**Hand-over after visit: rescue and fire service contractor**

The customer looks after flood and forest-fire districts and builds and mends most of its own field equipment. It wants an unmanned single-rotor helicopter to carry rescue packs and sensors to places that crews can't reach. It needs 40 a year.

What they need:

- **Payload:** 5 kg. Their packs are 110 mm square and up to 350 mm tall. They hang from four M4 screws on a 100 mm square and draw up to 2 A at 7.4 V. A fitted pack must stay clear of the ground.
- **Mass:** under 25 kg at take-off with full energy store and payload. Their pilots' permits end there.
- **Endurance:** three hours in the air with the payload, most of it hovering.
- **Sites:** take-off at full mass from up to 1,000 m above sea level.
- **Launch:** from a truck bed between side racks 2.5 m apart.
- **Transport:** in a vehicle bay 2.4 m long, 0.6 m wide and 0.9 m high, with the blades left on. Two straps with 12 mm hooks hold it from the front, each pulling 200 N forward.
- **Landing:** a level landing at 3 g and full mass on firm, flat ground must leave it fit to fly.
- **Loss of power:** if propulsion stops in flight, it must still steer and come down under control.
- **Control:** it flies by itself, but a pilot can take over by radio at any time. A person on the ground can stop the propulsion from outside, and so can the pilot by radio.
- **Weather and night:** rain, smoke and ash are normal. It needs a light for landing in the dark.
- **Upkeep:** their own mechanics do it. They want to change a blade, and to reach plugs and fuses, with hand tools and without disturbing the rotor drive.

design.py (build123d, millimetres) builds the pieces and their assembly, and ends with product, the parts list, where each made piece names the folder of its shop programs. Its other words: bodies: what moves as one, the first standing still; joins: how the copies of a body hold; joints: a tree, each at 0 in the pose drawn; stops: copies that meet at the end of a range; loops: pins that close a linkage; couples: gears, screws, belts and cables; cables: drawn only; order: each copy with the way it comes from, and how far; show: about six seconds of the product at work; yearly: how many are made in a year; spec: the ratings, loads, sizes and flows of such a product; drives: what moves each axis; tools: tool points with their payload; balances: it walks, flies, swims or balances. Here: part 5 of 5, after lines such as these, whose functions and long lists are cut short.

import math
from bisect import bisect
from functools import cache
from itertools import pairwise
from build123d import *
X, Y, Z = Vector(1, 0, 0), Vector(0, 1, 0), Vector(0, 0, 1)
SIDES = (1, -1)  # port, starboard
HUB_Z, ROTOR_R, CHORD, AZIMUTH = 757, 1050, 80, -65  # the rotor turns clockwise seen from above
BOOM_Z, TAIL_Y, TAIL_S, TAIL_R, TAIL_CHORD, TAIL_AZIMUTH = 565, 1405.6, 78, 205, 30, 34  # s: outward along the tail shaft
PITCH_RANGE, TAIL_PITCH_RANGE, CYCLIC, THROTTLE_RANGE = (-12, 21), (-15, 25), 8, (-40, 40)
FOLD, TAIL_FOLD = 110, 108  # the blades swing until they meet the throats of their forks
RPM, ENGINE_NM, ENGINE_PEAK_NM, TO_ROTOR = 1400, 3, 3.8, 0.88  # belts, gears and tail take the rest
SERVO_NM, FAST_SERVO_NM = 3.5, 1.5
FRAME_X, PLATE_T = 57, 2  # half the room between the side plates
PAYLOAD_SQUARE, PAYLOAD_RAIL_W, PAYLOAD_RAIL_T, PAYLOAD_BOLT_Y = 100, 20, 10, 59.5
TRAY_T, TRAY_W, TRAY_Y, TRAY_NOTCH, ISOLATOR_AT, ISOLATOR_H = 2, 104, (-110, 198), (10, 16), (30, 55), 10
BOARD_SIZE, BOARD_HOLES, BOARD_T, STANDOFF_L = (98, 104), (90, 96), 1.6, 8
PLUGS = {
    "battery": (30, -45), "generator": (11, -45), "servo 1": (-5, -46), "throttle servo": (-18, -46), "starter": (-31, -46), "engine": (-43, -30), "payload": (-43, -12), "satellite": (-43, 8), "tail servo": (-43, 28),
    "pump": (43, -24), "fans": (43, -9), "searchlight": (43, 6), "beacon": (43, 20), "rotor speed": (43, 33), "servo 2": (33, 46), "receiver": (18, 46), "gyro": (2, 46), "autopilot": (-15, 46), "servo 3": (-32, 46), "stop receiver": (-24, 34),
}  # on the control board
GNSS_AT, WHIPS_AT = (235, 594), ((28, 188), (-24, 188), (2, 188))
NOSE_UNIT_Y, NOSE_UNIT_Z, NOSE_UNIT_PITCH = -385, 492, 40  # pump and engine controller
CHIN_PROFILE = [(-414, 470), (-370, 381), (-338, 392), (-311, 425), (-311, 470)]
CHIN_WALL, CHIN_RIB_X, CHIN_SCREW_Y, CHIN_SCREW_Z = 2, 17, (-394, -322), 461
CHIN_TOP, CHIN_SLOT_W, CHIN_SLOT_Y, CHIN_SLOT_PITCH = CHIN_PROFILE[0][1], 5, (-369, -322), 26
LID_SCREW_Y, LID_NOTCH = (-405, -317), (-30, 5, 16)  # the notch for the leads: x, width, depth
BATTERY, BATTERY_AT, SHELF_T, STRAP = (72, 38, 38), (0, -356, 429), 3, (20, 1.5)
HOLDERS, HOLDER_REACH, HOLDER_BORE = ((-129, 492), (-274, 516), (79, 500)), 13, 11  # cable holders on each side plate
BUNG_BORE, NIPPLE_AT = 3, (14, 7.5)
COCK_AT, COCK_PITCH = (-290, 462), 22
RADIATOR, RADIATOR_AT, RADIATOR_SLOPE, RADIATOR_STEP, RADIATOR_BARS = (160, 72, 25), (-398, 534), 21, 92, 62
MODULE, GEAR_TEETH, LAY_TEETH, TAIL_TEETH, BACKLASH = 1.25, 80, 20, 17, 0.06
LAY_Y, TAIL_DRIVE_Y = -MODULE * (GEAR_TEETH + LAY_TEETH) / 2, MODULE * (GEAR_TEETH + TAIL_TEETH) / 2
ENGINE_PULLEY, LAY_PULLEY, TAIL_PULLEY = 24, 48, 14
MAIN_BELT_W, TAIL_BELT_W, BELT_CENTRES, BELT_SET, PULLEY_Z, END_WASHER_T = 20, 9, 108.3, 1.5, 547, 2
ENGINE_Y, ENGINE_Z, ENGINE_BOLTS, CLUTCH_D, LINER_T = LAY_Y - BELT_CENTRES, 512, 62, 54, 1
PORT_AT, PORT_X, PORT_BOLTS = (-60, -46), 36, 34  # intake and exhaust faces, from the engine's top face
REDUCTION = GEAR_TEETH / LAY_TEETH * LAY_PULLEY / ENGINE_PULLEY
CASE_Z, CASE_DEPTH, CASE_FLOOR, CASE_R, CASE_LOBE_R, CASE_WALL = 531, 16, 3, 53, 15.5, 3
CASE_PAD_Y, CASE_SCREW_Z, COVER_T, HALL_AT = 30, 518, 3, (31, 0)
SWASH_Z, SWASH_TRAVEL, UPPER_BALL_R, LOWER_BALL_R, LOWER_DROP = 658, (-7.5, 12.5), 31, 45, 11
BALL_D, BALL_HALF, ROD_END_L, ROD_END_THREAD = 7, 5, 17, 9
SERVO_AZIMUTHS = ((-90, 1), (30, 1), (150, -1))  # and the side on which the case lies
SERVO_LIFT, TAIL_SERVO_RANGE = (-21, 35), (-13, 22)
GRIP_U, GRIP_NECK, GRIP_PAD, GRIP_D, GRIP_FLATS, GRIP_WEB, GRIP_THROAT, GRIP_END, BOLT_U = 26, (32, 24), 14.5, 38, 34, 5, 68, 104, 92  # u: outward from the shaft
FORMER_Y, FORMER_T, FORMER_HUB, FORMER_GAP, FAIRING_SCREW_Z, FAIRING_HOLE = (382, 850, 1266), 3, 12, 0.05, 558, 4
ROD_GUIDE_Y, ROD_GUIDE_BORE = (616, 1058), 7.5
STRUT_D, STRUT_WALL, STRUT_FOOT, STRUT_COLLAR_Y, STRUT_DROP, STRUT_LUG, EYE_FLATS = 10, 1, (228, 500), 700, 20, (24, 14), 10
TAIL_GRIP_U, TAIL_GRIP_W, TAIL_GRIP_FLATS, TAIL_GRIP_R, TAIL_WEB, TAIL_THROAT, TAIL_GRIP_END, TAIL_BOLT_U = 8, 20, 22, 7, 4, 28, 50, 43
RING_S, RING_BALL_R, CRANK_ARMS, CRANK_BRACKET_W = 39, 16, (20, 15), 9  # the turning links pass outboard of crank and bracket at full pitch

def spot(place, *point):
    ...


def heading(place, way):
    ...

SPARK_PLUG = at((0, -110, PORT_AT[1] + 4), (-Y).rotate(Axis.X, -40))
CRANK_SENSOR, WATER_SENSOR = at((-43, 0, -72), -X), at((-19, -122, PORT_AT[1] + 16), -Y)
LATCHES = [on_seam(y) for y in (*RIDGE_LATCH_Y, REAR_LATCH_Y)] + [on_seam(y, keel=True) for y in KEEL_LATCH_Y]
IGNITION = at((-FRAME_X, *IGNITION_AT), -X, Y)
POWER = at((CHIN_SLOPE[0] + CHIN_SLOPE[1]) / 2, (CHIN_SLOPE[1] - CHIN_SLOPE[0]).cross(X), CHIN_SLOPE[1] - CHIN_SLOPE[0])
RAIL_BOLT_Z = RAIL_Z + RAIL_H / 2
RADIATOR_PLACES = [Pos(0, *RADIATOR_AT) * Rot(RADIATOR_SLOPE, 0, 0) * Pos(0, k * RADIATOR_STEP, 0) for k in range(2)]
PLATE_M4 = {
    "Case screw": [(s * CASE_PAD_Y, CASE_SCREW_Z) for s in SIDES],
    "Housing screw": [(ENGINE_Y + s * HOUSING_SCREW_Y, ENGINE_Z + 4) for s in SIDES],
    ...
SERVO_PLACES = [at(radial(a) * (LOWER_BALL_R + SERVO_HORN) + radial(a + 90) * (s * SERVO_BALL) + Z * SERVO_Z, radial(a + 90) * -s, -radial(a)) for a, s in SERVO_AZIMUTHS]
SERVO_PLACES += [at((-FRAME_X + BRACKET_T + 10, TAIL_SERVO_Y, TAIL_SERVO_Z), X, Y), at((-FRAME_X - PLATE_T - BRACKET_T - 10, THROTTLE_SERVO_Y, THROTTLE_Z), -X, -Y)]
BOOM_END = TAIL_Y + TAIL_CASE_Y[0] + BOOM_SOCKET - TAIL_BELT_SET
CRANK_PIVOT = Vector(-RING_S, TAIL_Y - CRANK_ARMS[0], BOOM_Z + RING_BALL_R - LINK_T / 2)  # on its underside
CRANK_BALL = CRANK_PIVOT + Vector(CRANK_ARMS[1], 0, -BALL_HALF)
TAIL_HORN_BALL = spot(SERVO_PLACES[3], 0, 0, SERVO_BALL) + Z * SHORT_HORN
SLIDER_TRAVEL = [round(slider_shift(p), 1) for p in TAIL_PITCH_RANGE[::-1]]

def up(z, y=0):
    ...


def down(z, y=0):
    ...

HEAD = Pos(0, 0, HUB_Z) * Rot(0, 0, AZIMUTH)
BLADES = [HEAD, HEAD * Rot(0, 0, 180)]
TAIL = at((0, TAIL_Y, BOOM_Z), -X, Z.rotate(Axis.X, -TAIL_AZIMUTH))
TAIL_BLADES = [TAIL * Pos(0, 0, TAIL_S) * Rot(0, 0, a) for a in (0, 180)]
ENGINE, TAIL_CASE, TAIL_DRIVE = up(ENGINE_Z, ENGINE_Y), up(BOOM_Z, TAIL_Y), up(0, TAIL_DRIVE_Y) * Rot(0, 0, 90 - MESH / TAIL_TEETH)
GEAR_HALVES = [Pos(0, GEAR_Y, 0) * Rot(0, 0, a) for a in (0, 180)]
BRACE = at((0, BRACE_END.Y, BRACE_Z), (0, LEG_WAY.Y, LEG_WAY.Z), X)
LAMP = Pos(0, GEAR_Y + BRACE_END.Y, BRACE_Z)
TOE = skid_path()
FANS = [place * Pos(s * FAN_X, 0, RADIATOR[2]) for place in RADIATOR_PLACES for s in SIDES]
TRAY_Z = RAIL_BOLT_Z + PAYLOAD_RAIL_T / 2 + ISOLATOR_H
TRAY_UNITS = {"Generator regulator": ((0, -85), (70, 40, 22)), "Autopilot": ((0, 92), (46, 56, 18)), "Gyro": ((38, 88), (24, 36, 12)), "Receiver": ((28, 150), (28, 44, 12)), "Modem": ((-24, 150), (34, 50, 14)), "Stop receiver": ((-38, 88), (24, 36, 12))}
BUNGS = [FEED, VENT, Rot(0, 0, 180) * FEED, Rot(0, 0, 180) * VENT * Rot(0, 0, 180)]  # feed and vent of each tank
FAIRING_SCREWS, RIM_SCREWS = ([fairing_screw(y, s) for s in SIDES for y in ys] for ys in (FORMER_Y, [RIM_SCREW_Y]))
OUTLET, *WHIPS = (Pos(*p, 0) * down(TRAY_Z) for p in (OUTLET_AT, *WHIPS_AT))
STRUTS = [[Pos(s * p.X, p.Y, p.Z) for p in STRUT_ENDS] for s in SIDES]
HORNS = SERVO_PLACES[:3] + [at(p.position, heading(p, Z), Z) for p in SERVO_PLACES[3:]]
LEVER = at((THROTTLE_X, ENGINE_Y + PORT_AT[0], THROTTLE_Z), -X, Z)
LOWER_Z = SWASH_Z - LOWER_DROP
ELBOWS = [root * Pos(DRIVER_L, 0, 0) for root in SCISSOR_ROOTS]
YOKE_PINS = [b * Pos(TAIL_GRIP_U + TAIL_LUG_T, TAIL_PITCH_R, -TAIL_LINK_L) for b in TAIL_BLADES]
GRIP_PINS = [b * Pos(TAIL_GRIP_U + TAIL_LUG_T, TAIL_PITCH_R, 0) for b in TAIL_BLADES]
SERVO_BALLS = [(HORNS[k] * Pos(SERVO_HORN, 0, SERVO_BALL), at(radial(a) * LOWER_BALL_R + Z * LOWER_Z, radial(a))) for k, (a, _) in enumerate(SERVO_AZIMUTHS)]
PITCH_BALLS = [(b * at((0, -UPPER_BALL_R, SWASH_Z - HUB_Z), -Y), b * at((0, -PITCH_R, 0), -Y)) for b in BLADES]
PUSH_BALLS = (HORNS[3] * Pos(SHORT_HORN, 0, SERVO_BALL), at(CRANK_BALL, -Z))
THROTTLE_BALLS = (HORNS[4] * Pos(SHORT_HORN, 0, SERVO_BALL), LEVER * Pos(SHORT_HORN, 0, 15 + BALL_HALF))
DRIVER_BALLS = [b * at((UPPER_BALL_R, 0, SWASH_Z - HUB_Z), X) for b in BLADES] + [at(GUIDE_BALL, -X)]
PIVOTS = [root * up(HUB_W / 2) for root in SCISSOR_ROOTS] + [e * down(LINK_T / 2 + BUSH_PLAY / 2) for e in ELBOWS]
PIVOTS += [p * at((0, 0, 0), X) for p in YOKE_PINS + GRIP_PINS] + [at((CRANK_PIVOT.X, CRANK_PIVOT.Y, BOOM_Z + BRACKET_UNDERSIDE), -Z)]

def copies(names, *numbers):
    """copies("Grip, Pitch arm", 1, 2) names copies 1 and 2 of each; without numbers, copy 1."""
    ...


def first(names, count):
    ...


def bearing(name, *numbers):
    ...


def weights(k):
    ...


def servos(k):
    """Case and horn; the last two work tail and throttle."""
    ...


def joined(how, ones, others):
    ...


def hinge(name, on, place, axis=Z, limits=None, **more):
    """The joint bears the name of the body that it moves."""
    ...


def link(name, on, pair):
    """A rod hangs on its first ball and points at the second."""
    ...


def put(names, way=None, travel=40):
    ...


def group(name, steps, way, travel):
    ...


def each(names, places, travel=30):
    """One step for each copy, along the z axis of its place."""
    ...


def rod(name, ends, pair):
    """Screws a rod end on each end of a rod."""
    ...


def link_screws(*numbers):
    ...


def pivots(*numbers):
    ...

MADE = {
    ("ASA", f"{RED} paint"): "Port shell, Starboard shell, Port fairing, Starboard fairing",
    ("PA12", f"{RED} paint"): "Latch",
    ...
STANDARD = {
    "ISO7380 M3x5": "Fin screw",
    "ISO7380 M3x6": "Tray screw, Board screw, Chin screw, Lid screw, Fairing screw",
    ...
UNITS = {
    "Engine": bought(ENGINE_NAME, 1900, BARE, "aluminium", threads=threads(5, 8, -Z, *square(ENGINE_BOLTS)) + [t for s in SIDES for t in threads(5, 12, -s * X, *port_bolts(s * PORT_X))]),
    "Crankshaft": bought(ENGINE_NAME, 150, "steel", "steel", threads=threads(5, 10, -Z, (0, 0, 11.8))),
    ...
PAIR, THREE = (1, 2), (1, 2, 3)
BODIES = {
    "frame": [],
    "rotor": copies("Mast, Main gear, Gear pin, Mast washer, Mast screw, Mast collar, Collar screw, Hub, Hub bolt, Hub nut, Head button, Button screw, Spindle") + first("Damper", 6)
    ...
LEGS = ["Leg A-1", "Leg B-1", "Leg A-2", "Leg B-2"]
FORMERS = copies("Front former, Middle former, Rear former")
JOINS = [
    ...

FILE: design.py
    *(join for k in PAIR for join in joined("glue", weights(k) + copies("Blade skin", 2 * k - 1, 2 * k), copies("Main blade", k))),  # in epoxy
    *joined("glue", first("Root spacer, Tail spacer", 4), first("Blade cheek", 4) + copies("Tail blade", 1, 1, 2, 2)),
    *joined("clamp", first("Boom cap", 2) + copies("Tail case"), copies("Boom")),
    *joined("glue", FORMERS + first("Rod guide", 2) + copies("Strut collar"), copies("Boom")),
    *joined("glue", first("Strut eye", 4), copies("Strut", 1, 1, 2, 2)),
    *joined("glue", first("Latch plate", len(LATCHES)), copies("Port shell")),
    *joined("press", first("Post stud", 4), copies("Side plate", 1, 1, 2, 2)),
    *joined("glue", first("Tank pad", 4), copies("Side plate", 1, 1, 2, 2)),
    *joined("press", first("Tank bung", 4), copies("Tank", 1, 1, 2, 2)),  # put in slack, then swollen by their screws
    *joined("press", first("Standoff", 4), copies("Tray")),
    *joined("press", first("Chin insert", 4) + first("Lid insert", 2) + first("Former insert", 8), copies("Chin box") * 6 + FORMERS * 2 + FORMERS[:1] * 2),  # melted in
    *joined("press", first("Latch insert", 2 * len(LATCHES)), [plate_ for plate_ in first("Latch plate", len(LATCHES)) for _ in SIDES]),
    *joined("glue", copies(", ".join(TRAY_UNITS)), copies("Tray")),  # foam tape
    *joined("tie", copies("Battery, Chin box"), copies("Battery strap")),
]

JOINTS = [
    hinge("rotor", "frame", down(HUB_Z)),  # the spindle also teeters 2 degrees in its dampers
    hinge("lay shaft", "frame", down(CASE_Z, LAY_Y)),
    hinge("lay pulley", "frame", down(PULLEY_Z, LAY_Y)),
    hinge("drum", "frame", down(PULLEY_Z, ENGINE_Y)),
    hinge("crank", "frame", down(ENGINE_Z, ENGINE_Y)),
    hinge("tail drive", "frame", up(BOOM_Z, TAIL_DRIVE_Y)),
    hinge("tail rotor", "frame", TAIL),
    {"name": "collective", "type": "slide", "on": "rotor", "moves": "swash ball", "at": (0, 0, SWASH_Z), "axis": Z, "range": SWASH_TRAVEL},
    {"name": "cyclic", "type": "ball", "on": "swash ball", "moves": "upper swash", "at": (0, 0, SWASH_Z), "axis": Z, "range": (-CYCLIC, CYCLIC)},
    hinge("lower swash", "upper swash", up(LOWER_Z)),
    *[hinge(f"servo {k}", "frame", HORNS[k - 1], -side * Z, SERVO_LIFT) for k, (_, side) in enumerate(SERVO_AZIMUTHS, 1)],
    *[link(f"servo link {k}", f"servo {k}", SERVO_BALLS[k - 1]) for k in THREE],
    *[hinge(f"grip {k}", "rotor", BLADES[k - 1] * Pos(GRIP_U, 0, 0), -X, PITCH_RANGE) for k in PAIR],
    *[hinge(f"blade {k}", f"grip {k}", BLADES[k - 1] * Pos(BOLT_U, 0, 0), limits=(-FOLD, FOLD), holds_by=[f"Blade shim-{2 * k}", f"Grip-{k}"]) for k in PAIR],
    *[link(f"pitch link {k}", "upper swash", PITCH_BALLS[k - 1]) for k in PAIR],
    *[hinge(f"driver arm {k}", on, PIVOTS[k - 1]) for k, on in zip(THREE, ("rotor", "rotor", "frame"))],
    *[hinge(f"driver link {k}", f"driver arm {k}", PIVOTS[k + 2]) for k in THREE],
    {"name": "slider", "type": "slide", "on": "tail rotor", "moves": "slider", "at": spot(TAIL, 0, 0, RING_S), "axis": -X, "range": SLIDER_TRAVEL},
    hinge("slider ring", "slider", TAIL * up(RING_S)),
    *[hinge(f"tail link {k}", "slider", YOKE_PINS[k - 1], X) for k in PAIR],
    *[hinge(f"tail grip {k}", "tail rotor", TAIL_BLADES[k - 1] * Pos(TAIL_GRIP_U, 0, 0), -X, TAIL_PITCH_RANGE) for k in PAIR],
    *[hinge(f"tail blade {k}", f"tail grip {k}", TAIL_BLADES[k - 1] * Pos(TAIL_BOLT_U, 0, 0), limits=(-TAIL_FOLD, TAIL_FOLD), holds_by=[f"Tail spacer-{2 * k}", f"Tail grip-{k}"]) for k in PAIR],
    hinge("bellcrank", "frame", Pos(CRANK_PIVOT)),
    hinge("tail servo", "frame", HORNS[3], limits=TAIL_SERVO_RANGE),
    link("pushrod", "tail servo", PUSH_BALLS),
    hinge("throttle servo", "frame", HORNS[4], limits=THROTTLE_RANGE),
    link("throttle link", "throttle servo", THROTTLE_BALLS),
    hinge("throttle", "frame", LEVER),
]
BALL_LOOPS = [(f"servo link {k}", "lower swash", SERVO_BALLS[k - 1][1]) for k in THREE] + [(f"pitch link {k}", f"grip {k}", PITCH_BALLS[k - 1][1]) for k in PAIR]
BALL_LOOPS += [(f"driver link {k}", f"{ring_} swash", DRIVER_BALLS[k - 1]) for k, ring_ in zip(THREE, ("upper", "upper", "lower"))]
BALL_LOOPS += [("pushrod", "bellcrank", PUSH_BALLS[1]), ("throttle link", "throttle", THROTTLE_BALLS[1])]
LOOPS = [
    *[{"type": "ball", "between": [a, b], "at": ball.position, "axis": heading(ball, Z)} for a, b, ball in BALL_LOOPS],
    *[{"between": [f"tail link {k}", f"tail grip {k}"], "at": GRIP_PINS[k - 1].position, "axis": heading(GRIP_PINS[k - 1], X)} for k in PAIR],
    {"type": "slot", "between": ["bellcrank", "slider ring"], "at": spot(TAIL_CASE, -RING_S, 0, RING_BALL_R), "axis": Y, "along": Z},
]


def plate_screws(side):
    """The screws of the port (1) or starboard (-1) plate, but for those of cross bars and deck."""
    counts = {name: len(holes) for name, holes in {**PLATE_M4, "Chin screw": CHIN_SCREW_Y}.items() if name not in ("Bar screw", "Deck screw")}
    return put([f"{name}-{n + 1 + count * (side < 0)}" for name, count in counts.items() for n in range(count)], side * X, 15)


def servo_steps(k):
    way = heading(SERVO_PLACES[k - 1], Z)
    return [put(servos(k), way, 45), put(copies("Servo screw", *range(4 * k - 3, 4 * k + 1)), way, 12)]


def grip_steps(k, frame, grip, neck, inside, washer, screw, seal=None):
    """A grip slides on with its bearings, and the end screw goes in through the fork."""
    out = heading(frame, X)
    steps = [put(copies(grip, k)), *(put(bearing(name, k), -out, 30) for name in neck), *(put(copies(names, k), out, 70) for names in inside)]
    end = group(f"{washer} {k}", [put(copies(washer, k)), put(copies(seal, k), -out, 10)], out, 70) if seal else [put(copies(washer, k), out, 70)]
    return [*group(f"{grip} {k}", steps, out, 45), *end, put(copies(screw, k), out, 70)]


def scissor_steps(k, way):
    toward_ball = (DRIVER_BALLS[k - 1].position - ELBOWS[k - 1].position).normalized()
    steps = [put(copies("Driver arm", k)), put(copies("Driver link", k), heading(PIVOTS[k + 2], Z)), *pivots(3 + k), put(copies("Rod end, Rod end ball", 14 + k), toward_ball)]
    return [*group(f"scissor {k}", steps, way, 30), *pivots(k), *link_screws(14 + k)]


def blade_steps(k):
    three = range(3 * k - 2, 3 * k + 1)
    plies = [put(copies(name, n), way) for name in ("Blade skin", "Blade cheek", "Root spacer", "Blade shim") for n, way in ((2 * k - 1, Z), (2 * k, -Z))]
    return [put(copies("Main blade", k)), put(weights(k), -Z), put(copies("Weight cover", k), -Z), put(copies("Root bush", k), Z), *plies, put(copies("Cheek screw", *three), Z), put(copies("Cheek nut", *three), -Z)]


def leaving(pair):
    """The way in which a link leaves the faces that its two balls are screwed to."""
    return (heading(pair[0], Z) + heading(pair[1], Z)).normalized()


SPAN, ROD_WAY = heading(HEAD, X), (TAIL_HORN_BALL - CRANK_BALL).normalized()
GEAR_CASE_STEPS = [
    put("Gear case"), put(bearing("Pinion bearing", 1), Z), put(bearing("Pinion bearing", 3), Z), put(bearing("Mast bearing", 1), -Z), put("Floor seal", Z), put("Drain plug", -Z), put(first("Case dowel", 2), Z),
    *group("mast", [put("Mast"), put("Main gear", -Z, 50), put("Gear pin", SPAN)], Z, 50), put("Mast washer", -Z), put("Mast screw", -Z), put("Lay shaft, Tail drive shaft", Z),
    *group("cover", [put("Gear cover"), put(bearing("Pinion bearing", 2), -Z), put(bearing("Pinion bearing", 4), -Z), put("Mast seal, Hall sensor", Z)], Z, 230), put(first("Cover screw", 6), Z),
    put("Breather plug", Z),  # after the oil is poured in through its hole
    put("Lay spacer", Z), *group("lay pulley", [put("Lay pulley"), put("Freewheel", Z)], Z, 40),
    put("Tail flange", Z), put("Tail pulley", Z), put("Tail pulley screw", heading(TAIL_DRIVE, X)), put(copies("Pulley washer", 2), Z), put(copies("Pulley screw", 2), Z),
]
ENGINE_STEPS = [
    put("Engine, Crankshaft"), put("Clutch", Z), put("Crank washer", Z), put("Crank screw", Z), *group("drum", [put("Clutch drum"), put("Clutch liner", -Z)], Z, 40),
    *group("housing", [put("Clutch housing"), put(bearing("Drum bearing", 1), Z), put(first("Bridge pillar", 2), Z), put(first("Pillar screw", 2), -Z)], Z, 80), put(first("Engine screw", 4), Z),
    put("Drive flange", Z), put("Engine pulley", Z), put("Engine pulley screw", X, 14),
]
DECK_STEPS = [put("Deck"), put(bearing("Mast bearing", 2), Z), put(first("Servo bracket", 3), Z), put(first("Foot screw", 6), -Z), *(step for k in THREE for step in servo_steps(k))]
AVIONICS_STEPS = [
    put("Tray"), put(first("Standoff", 4), -Z), put("Payload socket, Radio antenna, Modem antenna, Stop antenna", -Z), put(copies("Socket nut") + first("Antenna nut", 3), Z),
    *group("payload rails", [put(first("Payload rail", 2)), put(first("Isolator", 4), Z)], -Z, 20), put(first("Tray screw", 4), Z),
    put("Control board", Z), put(first("Board screw", 4), Z), put(", ".join(TRAY_UNITS), Z),
]
COOLER_STEPS = [put(first(name, count), heading(FANS[0], way)) for name, count, way in (("Cross bar", 4, Z), ("Radiator", 2, Z), ("Radiator screw", 8, -Z), ("Fan", 4, Z), ("Fan guard", 4, Z), ("Fan screw", 16, Z))]
CHIN_STEPS = [
    put("Chin box"), put(copies("Chin insert", 1, 2), X), put(copies("Chin insert", 3, 4), -X), put(first("Lid insert", 2), Z), put("Power switch", heading(POWER, -Z), 25), put("Power nut", heading(POWER, Z), 24),
    {"put": copies("Ignition switch"), "path": [(19, 0, 0), (0, 0, 80)]}, put("Switch nut", -X, 20), put("Battery", Z, 50), {"put": copies("Battery strap"), "in_place": "tied"},
    put("Chin lid", Z), put(first("Lid screw", 2), Z),
]
LANDING_STEPS = [
    put(first("Lower rail", 2)), put(first("Rail sleeve", 5), X), put(first("Rail sleeve", 10)[5:], -X), put(LEGS, -Z), *each(first("Brace", 2), [g * BRACE * down(0) for g in GEAR_HALVES], 60), put(first("Skid", 2), -Z), put(first("Tie ring", 2), -Y),
    put(copies("Skid plug", 1, 3), Y), put(copies("Skid plug", 2, 4), TOE % 1), put("Searchlight", -Y), put("Lamp clamp", Y), put(first("Lamp screw", 2), Y),
]
SWASH_STEPS = [
    put("Upper swash"), put("Swash ball, Swash socket", Z),
    *group("lower swash", [put("Lower swash"), put(bearing("Swash bearing", 1), Z)], -Z, 20),
]
HEAD_STEPS = [
    put("Hub"), put("Head button", Z), put("Button screw", Z), *(put(copies("Damper", n), SPAN if n % 2 else -SPAN, 15) for n in range(1, 7)), put("Spindle", SPAN, 90),
    *(step for k, b in enumerate(BLADES, 1) for step in (
        put(copies("Step washer", k), heading(b, X)), *grip_steps(k, b, "Grip", ("Grip bearing", "Neck bearing"), ["Thrust cage, Thrust race"], "Spindle washer", "Spindle screw", "Grip seal"),
        put(copies("Pitch arm", k), heading(b, -Y)), put(copies("Arm screw", 2 * k - 1, 2 * k), heading(b, -Y)))),
]
SLIDER_STEPS_IN = [
    put("Slider"), *group("slider ring", [put("Slider ring"), put(bearing("Slider bearing", 1), -X), put("Ball stud", Z)], -X, 30), put("Yoke", -X), put("Bellcrank", Z),
]
ON_BOOM = sorted(zip((*FORMER_Y, *ROD_GUIDE_Y, STRUT_COLLAR_Y), FORMERS + first("Rod guide", 2) + copies("Strut collar")))
STRUT_WAYS = [(front.position - rear.position).normalized() for front, rear in STRUTS]
BOOM_STEPS = [
    put("Boom"), *(put([name], Y, BOOM_END - y + 30) for y, name in ON_BOOM), *each(first("Former insert", 8), FAIRING_SCREWS + RIM_SCREWS, 10),
    *(step for k, way in enumerate(STRUT_WAYS, 1) for step in group(f"strut {k}", [put(copies("Strut", k)), put(copies("Strut eye", 2 * k - 1), way), put(copies("Strut eye", 2 * k), -way)], way, 360)),
    put(copies("Strut screw", 3), X), put(copies("Strut screw", 4), -X),
]
TAIL_STEPS = [
    *group("tail case", [put("Tail case"), put("Beacon", Y), put("Beacon nut", -Y, 8)], Y, 40), put("Tail case screw", -Z),
    # The belt is pushed through the boom as a narrow loop, and laid round the loose rear pulley and over the open top of the front one
    put(copies("Tail pulley", 2), Z), {"put": copies("Tail belt"), "in_place": "threaded"}, put("Pulley washer", Z), put("Pulley screw", Z),
    put(copies("Tail flange", 2, 3), Z), put(bearing("Tail bearing", 1), -X), put(bearing("Tail bearing", 2), X), put("Tail shaft", -X, 50),
    put("Tail shaft washer", X), put("Tail shaft screw", X), put(copies("Tail pulley screw", 2), heading(TAIL, Y), 8),
    put("Clamp screw", Z),  # with the case drawn back by a spring balance at 140 N
    # The pushrod is screwed into its front rod end; its rear one is turned to length, and then screwed to the bellcrank
    *group("pushrod", [put("Pushrod"), put("Pushrod stud", ROD_WAY, 15), put(copies("Pushrod stud", 2), -ROD_WAY, 15)], -ROD_WAY, 1250), {"put": copies("Rod end, Rod end ball", 12), "path": [-ROD_WAY * (ROD_END_THREAD + 1), (-40, 0, 0)]},
    *group("slider", SLIDER_STEPS_IN, -X, 60), *pivots(11), *link_screws(12),
    put("Fin", Y, 60), put(copies("Fin screw", 1, 2), X), put(copies("Fin screw", 3, 4), -X),
]
TAIL_INSIDE = ("Tail thrust cage, Tail thrust race", "Tail shim", "Tail grip bearing inner, Tail grip bearing outer")
TAIL_HEAD_STEPS = [put("Tail hub"), *(step for k, b in enumerate(TAIL_BLADES, 1) for step in grip_steps(k, b, "Tail grip", ["Tail neck bearing"], TAIL_INSIDE, "Tail grip washer", "Tail grip screw"))]
LATCH_PLATE_STEPS = [step for k, p in enumerate(LATCHES, 1) for step in group(f"latch plate {k}", [put(copies("Latch plate", k)), put(copies("Latch insert", 2 * k - 1, 2 * k), heading(p, -Z), 8)], heading(p, -Z), 10)]
ORDER = [
    # the starboard plate takes all that lies between the plates
    put(copies("Side plate", 2)), put(copies("Post stud", 3, 4), X), put("Fuel cock", -X), put(first("Cock screw", 2), X), put(copies("Cable holder", 4, 5, 6), X), put(copies("Holder screw", 4, 5, 6), -X),
    put(copies("Servo bracket", 4), X), put(copies("Bracket screw", 3, 4), -X), put(copies("Servo bracket", 5), -X), put(copies("Bracket screw", 1, 2), X), *servo_steps(4), *servo_steps(5),
    put(copies("Rod end, Rod end ball", 11), X, 15), *link_screws(11),
    *group("gear case", GEAR_CASE_STEPS, X, 120), *group("engine", ENGINE_STEPS, X, 120), put("Main belt", Z, 220), put(copies("Drive flange", 2), Z),
    *group("bridge", [put("Clutch bridge"), put(bearing("Drum bearing", 2), -Z)], Z, 40), put(copies("Pillar screw", 3, 4), Z), put("Drum washer", Z), put("Drum screw", Z),
    put("Header tank", -X), put(first("Header screw", 2), X), put(first("Boom saddle", 2), X), *group("chin box", CHIN_STEPS, X, 120), plate_screws(-1),
    *group("port plate", [put("Side plate"), put(first("Post stud", 2), -X), put(first("Cable holder", 3), -X), put(first("Holder screw", 3), X)], X, 60), plate_screws(1),
    *group("landing gear", LANDING_STEPS, -Z, 60), put(first("Rail bolt", 2), X, 50), put(copies("Rail bolt", 5, 6), -X, 50), put(first("Rail nut", 2), -X, 10), put(copies("Rail nut", 3, 4), X, 10),
    put("Hem bolt", -X, 45), put("Hem post", X), put(copies("Hem bolt", 2), X, 45), put(copies("Hem post", 2), -X),
    # boom and tail drive, while the top of the frame is open
    *group("boom", BOOM_STEPS, Y, 220), put(first("Boom screw", 2), -Z, 10), put(first("Boom cap", 2), Z), put(first("Cap screw", 4), Z),
    put("Strut screw", X), put(copies("Strut screw", 2), -X), put("Strut nut", -X, 12), put(copies("Strut nut", 2), X, 12), *TAIL_STEPS,
    put("Mast tower", Z, 220), *group("deck", DECK_STEPS, Z, 180), put(first("Tower screw", 4), Z, 55), put(first("Deck screw", 2), X), put(copies("Deck screw", 3, 4), -X), put("Mast collar", Z, 160), put("Collar screw", X, 10),
    *group("antenna", [put(copies("Cross bar", 5)), put("Satellite receiver", Z), put(first("Antenna screw", 2), -Z)], Z, 40),
    *group("coolers", COOLER_STEPS, heading(FANS[0], Z), 40), put(first("Bar screw", 5), X), put(copies("Bar screw", 6, 7, 8, 9, 10), -X),
    # engine fittings
    put("Throttle body, Throttle lever", -X), put(first("Intake screw", 2), -X), put("Muffler", X), put(first("Muffler bolt", 2), X, 90),
    put("Heat shield", X, 50), put(first("Shield screw", 2), X), *({"put": copies("Shield nut", k), "path": [(-7, 0, 0), (0, aside, 0), (0, 0, -110)]} for k, aside in ((1, 24), (2, 6))),
    *group("throttle link", rod("Throttle rod-1", (13, 14), THROTTLE_BALLS), -X, 20), *link_screws(13, 14),
    put("Water pump, Engine controller", -Y, 80), put(first("Unit screw", 2), X), put(copies("Unit screw", 3, 4), -X),
    # swashplate and head
    *group("swashplate", SWASH_STEPS, Z, 110),
    *(step for k, pair in enumerate(SERVO_BALLS, 1) for step in group(f"servo link {k}", rod(f"Servo rod-{k}", (2 * k - 1, 2 * k), pair), leaving(pair), 6)), *link_screws(1, 2, 3, 4, 5, 6),
    *group("head", HEAD_STEPS, Z, 40), {"put": copies("Hub bolt"), "path": [SPAN * 31, heading(HEAD, Y) * 40]}, put("Hub nut", -SPAN, 10),
    *scissor_steps(1, leaving((PIVOTS[0], DRIVER_BALLS[0]))), *scissor_steps(2, leaving((PIVOTS[1], DRIVER_BALLS[1]))), *scissor_steps(3, Y),
    *(step for k, pair in enumerate(PITCH_BALLS, 1) for step in group(f"pitch link {k}", rod(f"Pitch rod-{k}", (5 + 2 * k, 6 + 2 * k), pair), leaving(pair), 10)), *link_screws(7, 8, 9, 10),
    # fairing and tail rotor
    put("Starboard fairing", -X, 100), put("Port fairing", X, 100), *each(first("Fairing screw", 6), FAIRING_SCREWS, 10),
    *group("tail head", TAIL_HEAD_STEPS, -X, 30), put("Tail hub screw", heading(TAIL, Y), 10), *each(first("Tail link", 2), PIVOTS[6:8], 10), *pivots(7, 8, 9, 10),
    *(step for k, b in enumerate(TAIL_BLADES, 1) for step in group(f"tail blade {k}", [put(copies("Tail blade", k)), put(copies("Tail spacer", 2 * k - 1), -X), put(copies("Tail spacer", 2 * k), X)], heading(b, X), 20)),
    put(first("Tail blade washer", 2), X, 10), put(first("Tail blade bolt", 2), X, 31), put(first("Tail blade nut", 2), -X),
    # avionics, plugged in under the belly and then raised; tanks, shell and blades
    {"group": "avionics", "steps": AVIONICS_STEPS}, {"put": ["@avionics"], "path": [(0, 0, -55), (0, 340, 0), (150, 0, 0)]},
    put(copies("Rail bolt", 3, 4), X, 50), put(copies("Rail bolt", 7, 8), -X, 50),
    *(step for k, s in enumerate(SIDES, 1) for step in (
        put(copies("Tank pad", 2 * k - 1, 2 * k), s * X), *group(f"tank {k}", [put(copies("Tank", k)), put(copies("Tank bung", 2 * k - 1), -Z), put(copies("Tank bung", 2 * k), -s * X)], s * X, 40), put(copies("Shell post", 2 * k - 1, 2 * k), s * X, 90))),
    *group("port shell", [put("Port shell"), put(copies("Grommet", 1, 2, 5), X, 10), *LATCH_PLATE_STEPS], X, 150), put(copies("Shell washer", 1, 2, 5), X), put(copies("Shell screw", 1, 2, 5), X),
    *group("starboard shell", [put("Starboard shell"), put(copies("Grommet", 3, 4, 6), -X, 10)], -X, 150), put(copies("Shell washer", 3, 4, 6), -X), put(copies("Shell screw", 3, 4, 6), -X),
    *(put(names, heading(p, Z), 12) for k, p in enumerate(LATCHES, 1) for names in (copies("Latch", k), copies("Latch screw", 2 * k - 1, 2 * k))), *each(copies("Fairing screw", 7, 8), RIM_SCREWS, 10), put("Filler cap", Z, 70),
    *(step for k, b in enumerate(BLADES, 1) for step in group(f"blade {k}", blade_steps(k), heading(b, X), 40)),
    put(first("Blade washer", 2), Z), put(first("Blade bolt", 2), Z, 50), put(first("Blade nut", 2), -Z, 12),
]


def cable(d, start, leaving_, *rest, finish="black rubber"):
    """From a point and the way it leaves, through points, to a point and the way it arrives."""
    *between_, end, arriving = rest
    return {"d": d, "finish": finish, "through": [["frame", start, leaving_], *(["frame", p] for p in between_), ["frame", end, arriving]]}


def plug(name, aside=0):
    x, y = PLUGS[name]
    return (x + aside, y, TRAY_Z + STANDOFF_L + BOARD_T), Z


def unit_top(name, x, y):
    return Vector(x, y, TRAY_Z + TRAY_T + TRAY_UNITS[name][1][2])


def through_lid(behind):
    """Down through the notch of the chin box's lid, so far behind its closed end."""
    x, _, depth = LID_NOTCH
    return [(x, CHIN_PROFILE[-1][0] - depth + behind, CHIN_TOP + z) for z in (CHIN_WALL + 2, -2)]


def onto(place, point, way):
    return spot(place, *point), heading(place, way)


def nipple(k, side, way):
    return onto(RADIATOR_PLACES[k], (side * (RADIATOR[0] / 2 - 6), 0, -10), way)


def held(k, side, x, z):
    """Through cable holder k of a side, off its middle by x and z, on the way out from the board."""
    y, high = HOLDERS[k]
    return [(side * (FRAME_X - HOLDER_REACH + x), y + math.copysign(1, y) * d, high + z) for d in (-6, 6)]


XT60_POLE = 3.6  # each pin of an XT60 plug, from its middle
FAN_JUNCTION = spot(RADIATOR_PLACES[0], 0, RADIATOR_STEP / 2, 0)
COOLANT, FUEL = "blue rubber", "yellow plastic"
FUEL_TEE, VENT_TEE = (-102, -110, 423), (30, 135, 631)
BUNG_MOUTH = (NIPPLE_AT[0], 0, NIPPLE_AT[1])
# Electrics. Battery and engine leads keep to the starboard plate, away from the exhaust.
# Rail VBAT, 7.4 V (8.2 V while the engine runs), 25 A at most: the battery (40 A, through the power switch) and the generator regulator (200 W, through a 30 A fuse).
#   No fuse is common to the flight controls: each branch has its own. They are the five servos (0.8 A working, 3 A at stall), the receiver, the stop receiver, the gyro unit, the
#   engine controller (1.4 A), coolant pump (1.1 A), searchlight (1.4 A), beacon (0.15 A), Hall sensor, payload socket (2.5 A), and the three regulators.
# Rail +5V, 5.0 V 3 A: autopilot with its modem, and satellite receiver. Rail FANS, 5.0 V 3 A: the four fans (0.4 A each). Rail LOGIC, 5.0 V: multiplexers and decoder.
# Control: the receiver's serial line goes to the gyro unit and to the autopilot, and the rotor's speed to both. The multiplexers give the servos the pulses of
#   the gyro unit, and those of the autopilot only while the pilot's mode channel selects it.
# Start: a radio channel raises the generator regulator's start input, only at idle throttle. The engine controller times spark and injection by the crank pick-up.
# Stop: the ignition switch, or the board's ignition output, cuts spark and injection; the servos stay powered. That output obeys a channel of the pilot's radio, and the ground crew's stop receiver. There are no brakes.
# Battery and generator have a 4 mm2 silicone lead for each pole. Every other lead holds all the cores of its unit; those of the tray have 60 mm of slack to let it down,
CABLES = [
    cable(4.5, *plug("battery", -XT60_POLE), (23, -50, 484), (-2, -75, 491), (-35, -103, 489), *held(0, -1, 2.3, -2.2), (-47, -200, 492), (-46, -240, 507), *held(1, -1, 2.3, -2.2), (-39, -303, 514), (-32, -319, 497), *through_lid(6.3), (-37, -330, 447), spot(POWER, 8, 0, -22), -Z, finish="red rubber"),
    cable(4.5, spot(POWER, -8, 0, -22), (0, -0.8, 0.6), (-47, -355, 427), (-50, -356, 443), (-BATTERY[0] / 2, BATTERY_AT[1], 453), X, finish="red rubber"),
    cable(4.5, *plug("battery", XT60_POLE), (29, -53, 484), (2, -80, 491), (-31, -107, 489), *held(0, -1, -2.3, -2.2), (-38, -200, 491), (-37, -240, 507), *held(1, -1, -2.3, -2.2), (-35, -299, 512), (-30, -313, 496), *through_lid(11), (-24, -322, 449), (-22, BATTERY_AT[1] + BATTERY[1] / 2, 443), -Y),
    *[cable(4.5, *plug("generator", x), (11 + x, -49, 474), (11 + x, -62, 482), (11 + x, -77, 481), unit_top("Generator regulator", 11 + x, -84), -Z, finish=finish) for x, finish in ((XT60_POLE, "red rubber"), (-XT60_POLE, "black rubber"))],
    cable(2, *plug("starter"), (-29, -52, 473), (-24, -66, 480), unit_top("Generator regulator", -20, -78), -Z),
    cable(4, (24, -105, 462), -Y, (26, -122, 450), (26, -124, 424), (20, -143.3, 410), (-0.6, -0.8, 0)),
    cable(3, *plug("payload"), (-49, -22, 474), (-49, -66, 477), *onto(OUTLET, (0, 0, -13), Z)),
    cable(2.5, *plug("servo 1"), (4, -50, 494), (40, -72, 502), (47, -90, 545), (46, -93, 592), *onto(SERVO_PLACES[0], (-10, 0, -33), X)),
    cable(2.5, *plug("servo 2"), (36, 42, 487), *held(2, 1, -2.5, 1), (38, 98, 518), (37, 91, 570), (31, 89, 596), *onto(SERVO_PLACES[1], (0, 0, -38), Z)),
    cable(2.5, *plug("servo 3"), (-35, 54, 485), *held(2, -1, -2.5, 2), (-38, 93, 510), (-35, 91, 570), (-31, 89, 596), *onto(SERVO_PLACES[2], (0, 0, -38), Z)),
    cable(2.5, *plug("tail servo"), (-45, 40, 480), *held(2, -1, 2.6, 1), (-47, 112, 508), (-47, 138, 536), (-57, 156, 552), (-66, 178, 558), *onto(SERVO_PLACES[3], (-10, 0, -29), X)),
    cable(2.5, *plug("throttle servo"), (-20, -56, 486), (-36, -100, 495), *held(0, -1, -2.8, 1.8), (-42, -200, 497), *onto(SERVO_PLACES[4], (-10, 0, -33), X)),
    cable(4, *plug("engine"), (-43, -44, 481), (-46, -100, 492), *held(0, -1, 2.2, 2.2), (-49, -200, 497), (-48, -240, 512), *held(1, -1, 2.2, 2.2), (-47, -318, 516), (-46, -338, 503), (-44, -353, 496), -Y),
    cable(3, spot(IGNITION, 0, 0.4, -16), Z, (-40, -357, 422), (-41, -338, 450), *through_lid(2)[::-1], (-33, -336, 481), (-38, -353, 480), -Y),
    cable(5, (-31, -368, 500), X, (-10, -356, 506), (-2, -330, 506), *onto(ENGINE * SPARK_PLUG, (0, 0, 34), -Z)),
    cable(2, (-52, -353, 481), Y, (-52, -300, 474), (-51, -240.8, 466), Y),  # injector
    cable(2, *onto(ENGINE * CRANK_SENSOR, (0, 0, 0), Z), (-52, -180, 446), (-48, -196, 474), (-47, -235, 484), (-47, -300, 481), (-47, -353, 483), -Y),
    cable(2, *onto(ENGINE * WATER_SENSOR, (0, 0, 0), Z), (-21, -324, 486), (-35, -353, 490), -Y),
    cable(2.5, *plug("pump"), (43, -36, 484), *held(0, 1, 2.4, 0), (48, -205, 500), (47, -232, 515), *held(1, 1, 2.4, 0), (50, -320, 508), (52, -360, 501), -Y),
    cable(3, *plug("fans"), (41, -26, 488), *held(0, 1, -2.4, 0), (43, -205, 501), (42, -232, 516), *held(1, 1, -2.4, 0), (32, -306, 518), (14, -338, 527), FAN_JUNCTION, heading(FANS[0], Z)),
    *[cable(1.5, FAN_JUNCTION, heading(fan, Z), *onto(fan, (-25 * side, 35 * row, 5), -row * Y)) for fan, (row, side) in zip(FANS, ((row, side) for row in SIDES for side in SIDES))],
    cable(2.5, *plug("searchlight"), (48, -10, 474), (52, -60, 470), (48, -125, 458), (44, -185, 440), (26, -218, 405), *onto(LAMP, (0, -9, 12), -Z)),
    cable(2, *plug("beacon"), (47, 32, 502), *held(2, 1, 2.5, 1), (46, 94, 530), (44, 93, 562), (36, 112, 574), (30, 265, 574), *((22, y + d, BOOM_Z + 8) for y in FORMER_Y for d in (-8, 8)), (22, 1335, 574), (22, 1356, 579), (22, 1415, 579), (19, 1431, 579), (4, 1434.5, 579), -X),
    cable(2, (*HALL_AT, CASE_Z + 10), Z, (36, 16, 552), (44, 50, 548), (44, 62, 520), (43, 44, 494), plug("rotor speed")[0], -Z),
    cable(3, (0, GNSS_AT[0] - 8, 616), -Y, (-22, 195, 600), (-30, 150, 550), (-41, 108, 504), *held(2, -1, 0, -2.8)[::-1], (-40, 30, 488), plug("satellite")[0], -Z),  # satellite receiver
    cable(4, *plug("autopilot"), (-15, 50, 478), (-15, 66, 483), unit_top("Autopilot", -15, 80), -Z),
    cable(3, *plug("gyro"), (6, 52, 474), (22, 68, 478), unit_top("Gyro", 36, 82), -Z),
    cable(3, *plug("receiver"), (19, 52, 480), (22, 90, 484), (27, 126, 476), unit_top("Receiver", 28, 138), -Z),
    cable(2, *plug("stop receiver"), (-25, 42, 473), (-27, 60, 478), unit_top("Stop receiver", -33, 77), -Z),
    cable(1.5, unit_top("Stop receiver", -38, 100), Z, (-37, 114, 471), (-30, 144, 470), (-8, 164, 470), *onto(WHIPS[2], (0, 0, -7), Z)),  # its coaxial lead
    cable(2.5, unit_top("Modem", -18, 140), Z, (-6, 128, 481), unit_top("Autopilot", 8, 110), -Z),  # modem
    *[cable(1.5, unit_top(name, x, y - 22), Z, unit_top(name, x, y - 11) + Z * 9, *onto(p, (0, 0, -7), Z)) for p, (x, y), name in zip(WHIPS, WHIPS_AT, ("Receiver", "Modem"))],  # coaxial leads
    # coolant: cylinder, rear radiator, front radiator, pump, cylinder
    cable(8, *onto(ENGINE, (0, -92, -6), Z), (22, -242, 547), (67, -233, 541), (87, -256, 531), (82, -290, 532), *nipple(1, 1, Z), finish=COOLANT),
    cable(8, *nipple(1, -1, -Z), (-74, -312, 528), (-74, -345, 505), (-74, -376, 504), *nipple(0, -1, Z), finish=COOLANT),
    cable(8, *nipple(0, 1, -Z), (78, -398, 494), (78, -427, 479), (56, -458, 490), (20, -455, 497), (-18, -428, 491), (-15, -398, 490), (9, NOSE_UNIT_Y, NOSE_UNIT_Z), X, finish=COOLANT),
    cable(8, (37, -361, NOSE_UNIT_Z), Y, (34, -325, 488), (46, -304, 469), (51, -299, 403), (18, -279, 391), *onto(ENGINE, (0, -92, -86), Z), finish=COOLANT),
    cable(4, (-76, -213, 590), -Y, *onto(RADIATOR_PLACES[1], (-74, RADIATOR[1] / 2, 12), -Y), finish=COOLANT),  # header tank
    # fuel: the port tank's hose crosses behind the tray, so that no petrol passes the exhaust; both drain through a tee and the cock to the throttle body's pump
    cable(4, *onto(BUNGS[0], BUNG_MOUTH, X), (100, 120, 433), (90, 180, 433), (52, 210, 433), (-52, 210, 433), (-92, 178, 430), (-104, 110, 424), (-104, -60, 421), FUEL_TEE, -Y, finish=FUEL),
    cable(4, *onto(BUNGS[2], BUNG_MOUTH, X), (-100, -27, 430), (-88, -44, 419), (-95, -100, 422), FUEL_TEE, (-0.3, -1, 0), finish=FUEL),
    cable(4, FUEL_TEE, -Y, (-101, -185, 428), (-102, -240, 449), (-98, -268, 461), (-81, -281, 462), X, finish=FUEL),
    cable(4, (-70, COCK_AT[0] + 18, COCK_AT[1]), Y, *onto(ENGINE, (-70, PORT_AT[0] - 10, PORT_AT[1]), Y), finish=FUEL),
    # the vents leave above the fuel, and end low behind the tray
    cable(4, *onto(BUNGS[1], BUNG_MOUTH, X), (58, 80, 634), (48, 118, 633), VENT_TEE, (-0.6, 0.8, 0), finish=FUEL),
    cable(4, *onto(BUNGS[3], BUNG_MOUTH, X), (-58, 80, 634), (-40, 118, 633), (0, 128, 632), VENT_TEE, (0.8, 0.6, 0), finish=FUEL),
    cable(4, VENT_TEE, Y, (38, 172, 612), (42, 200, 560), (34, 214, 480), (30, 222, 408), -Z, finish=FUEL),
]


def flying(rotor, throttle, swash, tail):
    return {"rotor": rotor, "throttle servo": throttle, "tail servo": tail, **{f"servo {k}": lift for k, lift in enumerate(swash, 1)}}


product = {
    "name": "Unmanned single-rotor helicopter",
    "yearly": 40,
    "pieces": {
        **{name: {"folder": name.lower().replace(" ", "_"), "material": material, "finish": finish} for (material, finish), names in MADE.items() for name in names.split(", ")},
        **{name: {"bought": size} for size, names in STANDARD.items() for name in names.split(", ")},
        **UNITS,
    },
    "bodies": BODIES,
    "joins": JOINS,
    "joints": JOINTS,
    "loops": LOOPS,
    "stops": [{"joint": "slider", "at": at_, "between": ["Slider-1", other]} for at_, other in zip(SLIDER_TRAVEL, copies("Tail shaft, Tail hub"))]
    + [{"joint": f"blade {k}", "at": s * FOLD, "between": [f"Main blade-{k}", f"Grip-{k}"]} for k in PAIR for s in SIDES],
    # The engine drives the rotor; the couples are written from the rotor back
    "couples": [
        {"follows": "lay shaft", "drive": "rotor", "ratio": -GEAR_TEETH / LAY_TEETH, "between": ["Lay shaft-1", "Main gear-1"]},
        {"follows": "lay pulley", "drive": "lay shaft", "ratio": 1, "between": ["Freewheel-1", "Lay shaft-1"], "friction": True},  # its rollers wedge under power and run free in autorotation
        {"follows": "drum", "drive": "lay pulley", "ratio": LAY_PULLEY / ENGINE_PULLEY, "between": ["Engine pulley-1", "Lay pulley-1"], "belt": "Main belt-1"},
        {"follows": "crank", "drive": "drum", "ratio": 1, "between": ["Clutch-1", "Clutch liner-1"], "friction": True},  # the shoes fly out above idle
        {"follows": "tail drive", "drive": "rotor", "ratio": GEAR_TEETH / TAIL_TEETH, "between": ["Tail drive shaft-1", "Main gear-1"]},
        {"follows": "tail rotor", "drive": "tail drive", "ratio": 1, "between": ["Tail pulley-2", "Tail pulley-1"], "belt": "Tail belt-1"},
    ],

    "drives": [
        {"joint": "rotor", "by": ["Engine-1", "Crankshaft-1"], "rated": ENGINE_NM * REDUCTION * TO_ROTOR, "peak": ENGINE_PEAK_NM * REDUCTION * TO_ROTOR, "speed": 6 * RPM},
        *[{"joint": f"servo {k}", "by": servos(k), "rated": SERVO_NM / 2, "peak": SERVO_NM, "speed": 500} for k in THREE],
        *[{"joint": name, "by": servos(k), "rated": FAST_SERVO_NM / 2, "peak": FAST_SERVO_NM, "speed": 1000} for k, name in ((4, "tail servo"), (5, "throttle servo"))],
    ],
    "tools": [{"on": "Payload rail-1", "at": (0, 0, RAIL_BOLT_Z - PAYLOAD_RAIL_T / 2), "payload_kg": 5}],
    "balances": True,
    "cables": CABLES,
    "order": ORDER,
    "show": [
        {"move": flying(0, 35, (0, 0, 0), 0), "seconds": 0.6},
        {"move": flying(360, 35, (0, 0, 0), 0), "seconds": 1.2, "steady": True},
        {"move": flying(720, 40, (18, 18, 18), 18), "seconds": 1, "steady": True},
        {"move": flying(1080, 40, (2, 20, 20), 10), "seconds": 1, "steady": True},
        {"move": flying(1440, 40, (12, 2, 22), -11), "seconds": 1, "steady": True},
        {"move": flying(1800, -40, (-8, -8, -8), 0), "seconds": 1.2, "steady": True},
    ],
    "spec": {
        "grams": 13000,
        "volts": 7.4,
        "hot": {"Muffler-1": 350},  # at its inlet; the side plate and the roofed heat shield stand round it, and the fans' air sweeps down past it to the open belly
        # Through each tank from vent to feed; the coolant runs in bought units and hoses alone
        "flows": [{"of": "petrol", "bar": 0.1, "in": spot(BUNGS[k + 1] * Pos(-1, 0, 0), *BUNG_MOUTH), "out": spot(BUNGS[k] * Pos(-1, 0, 0), *BUNG_MOUTH), "bore": 2.5} for k in (0, 2)],
    },
}
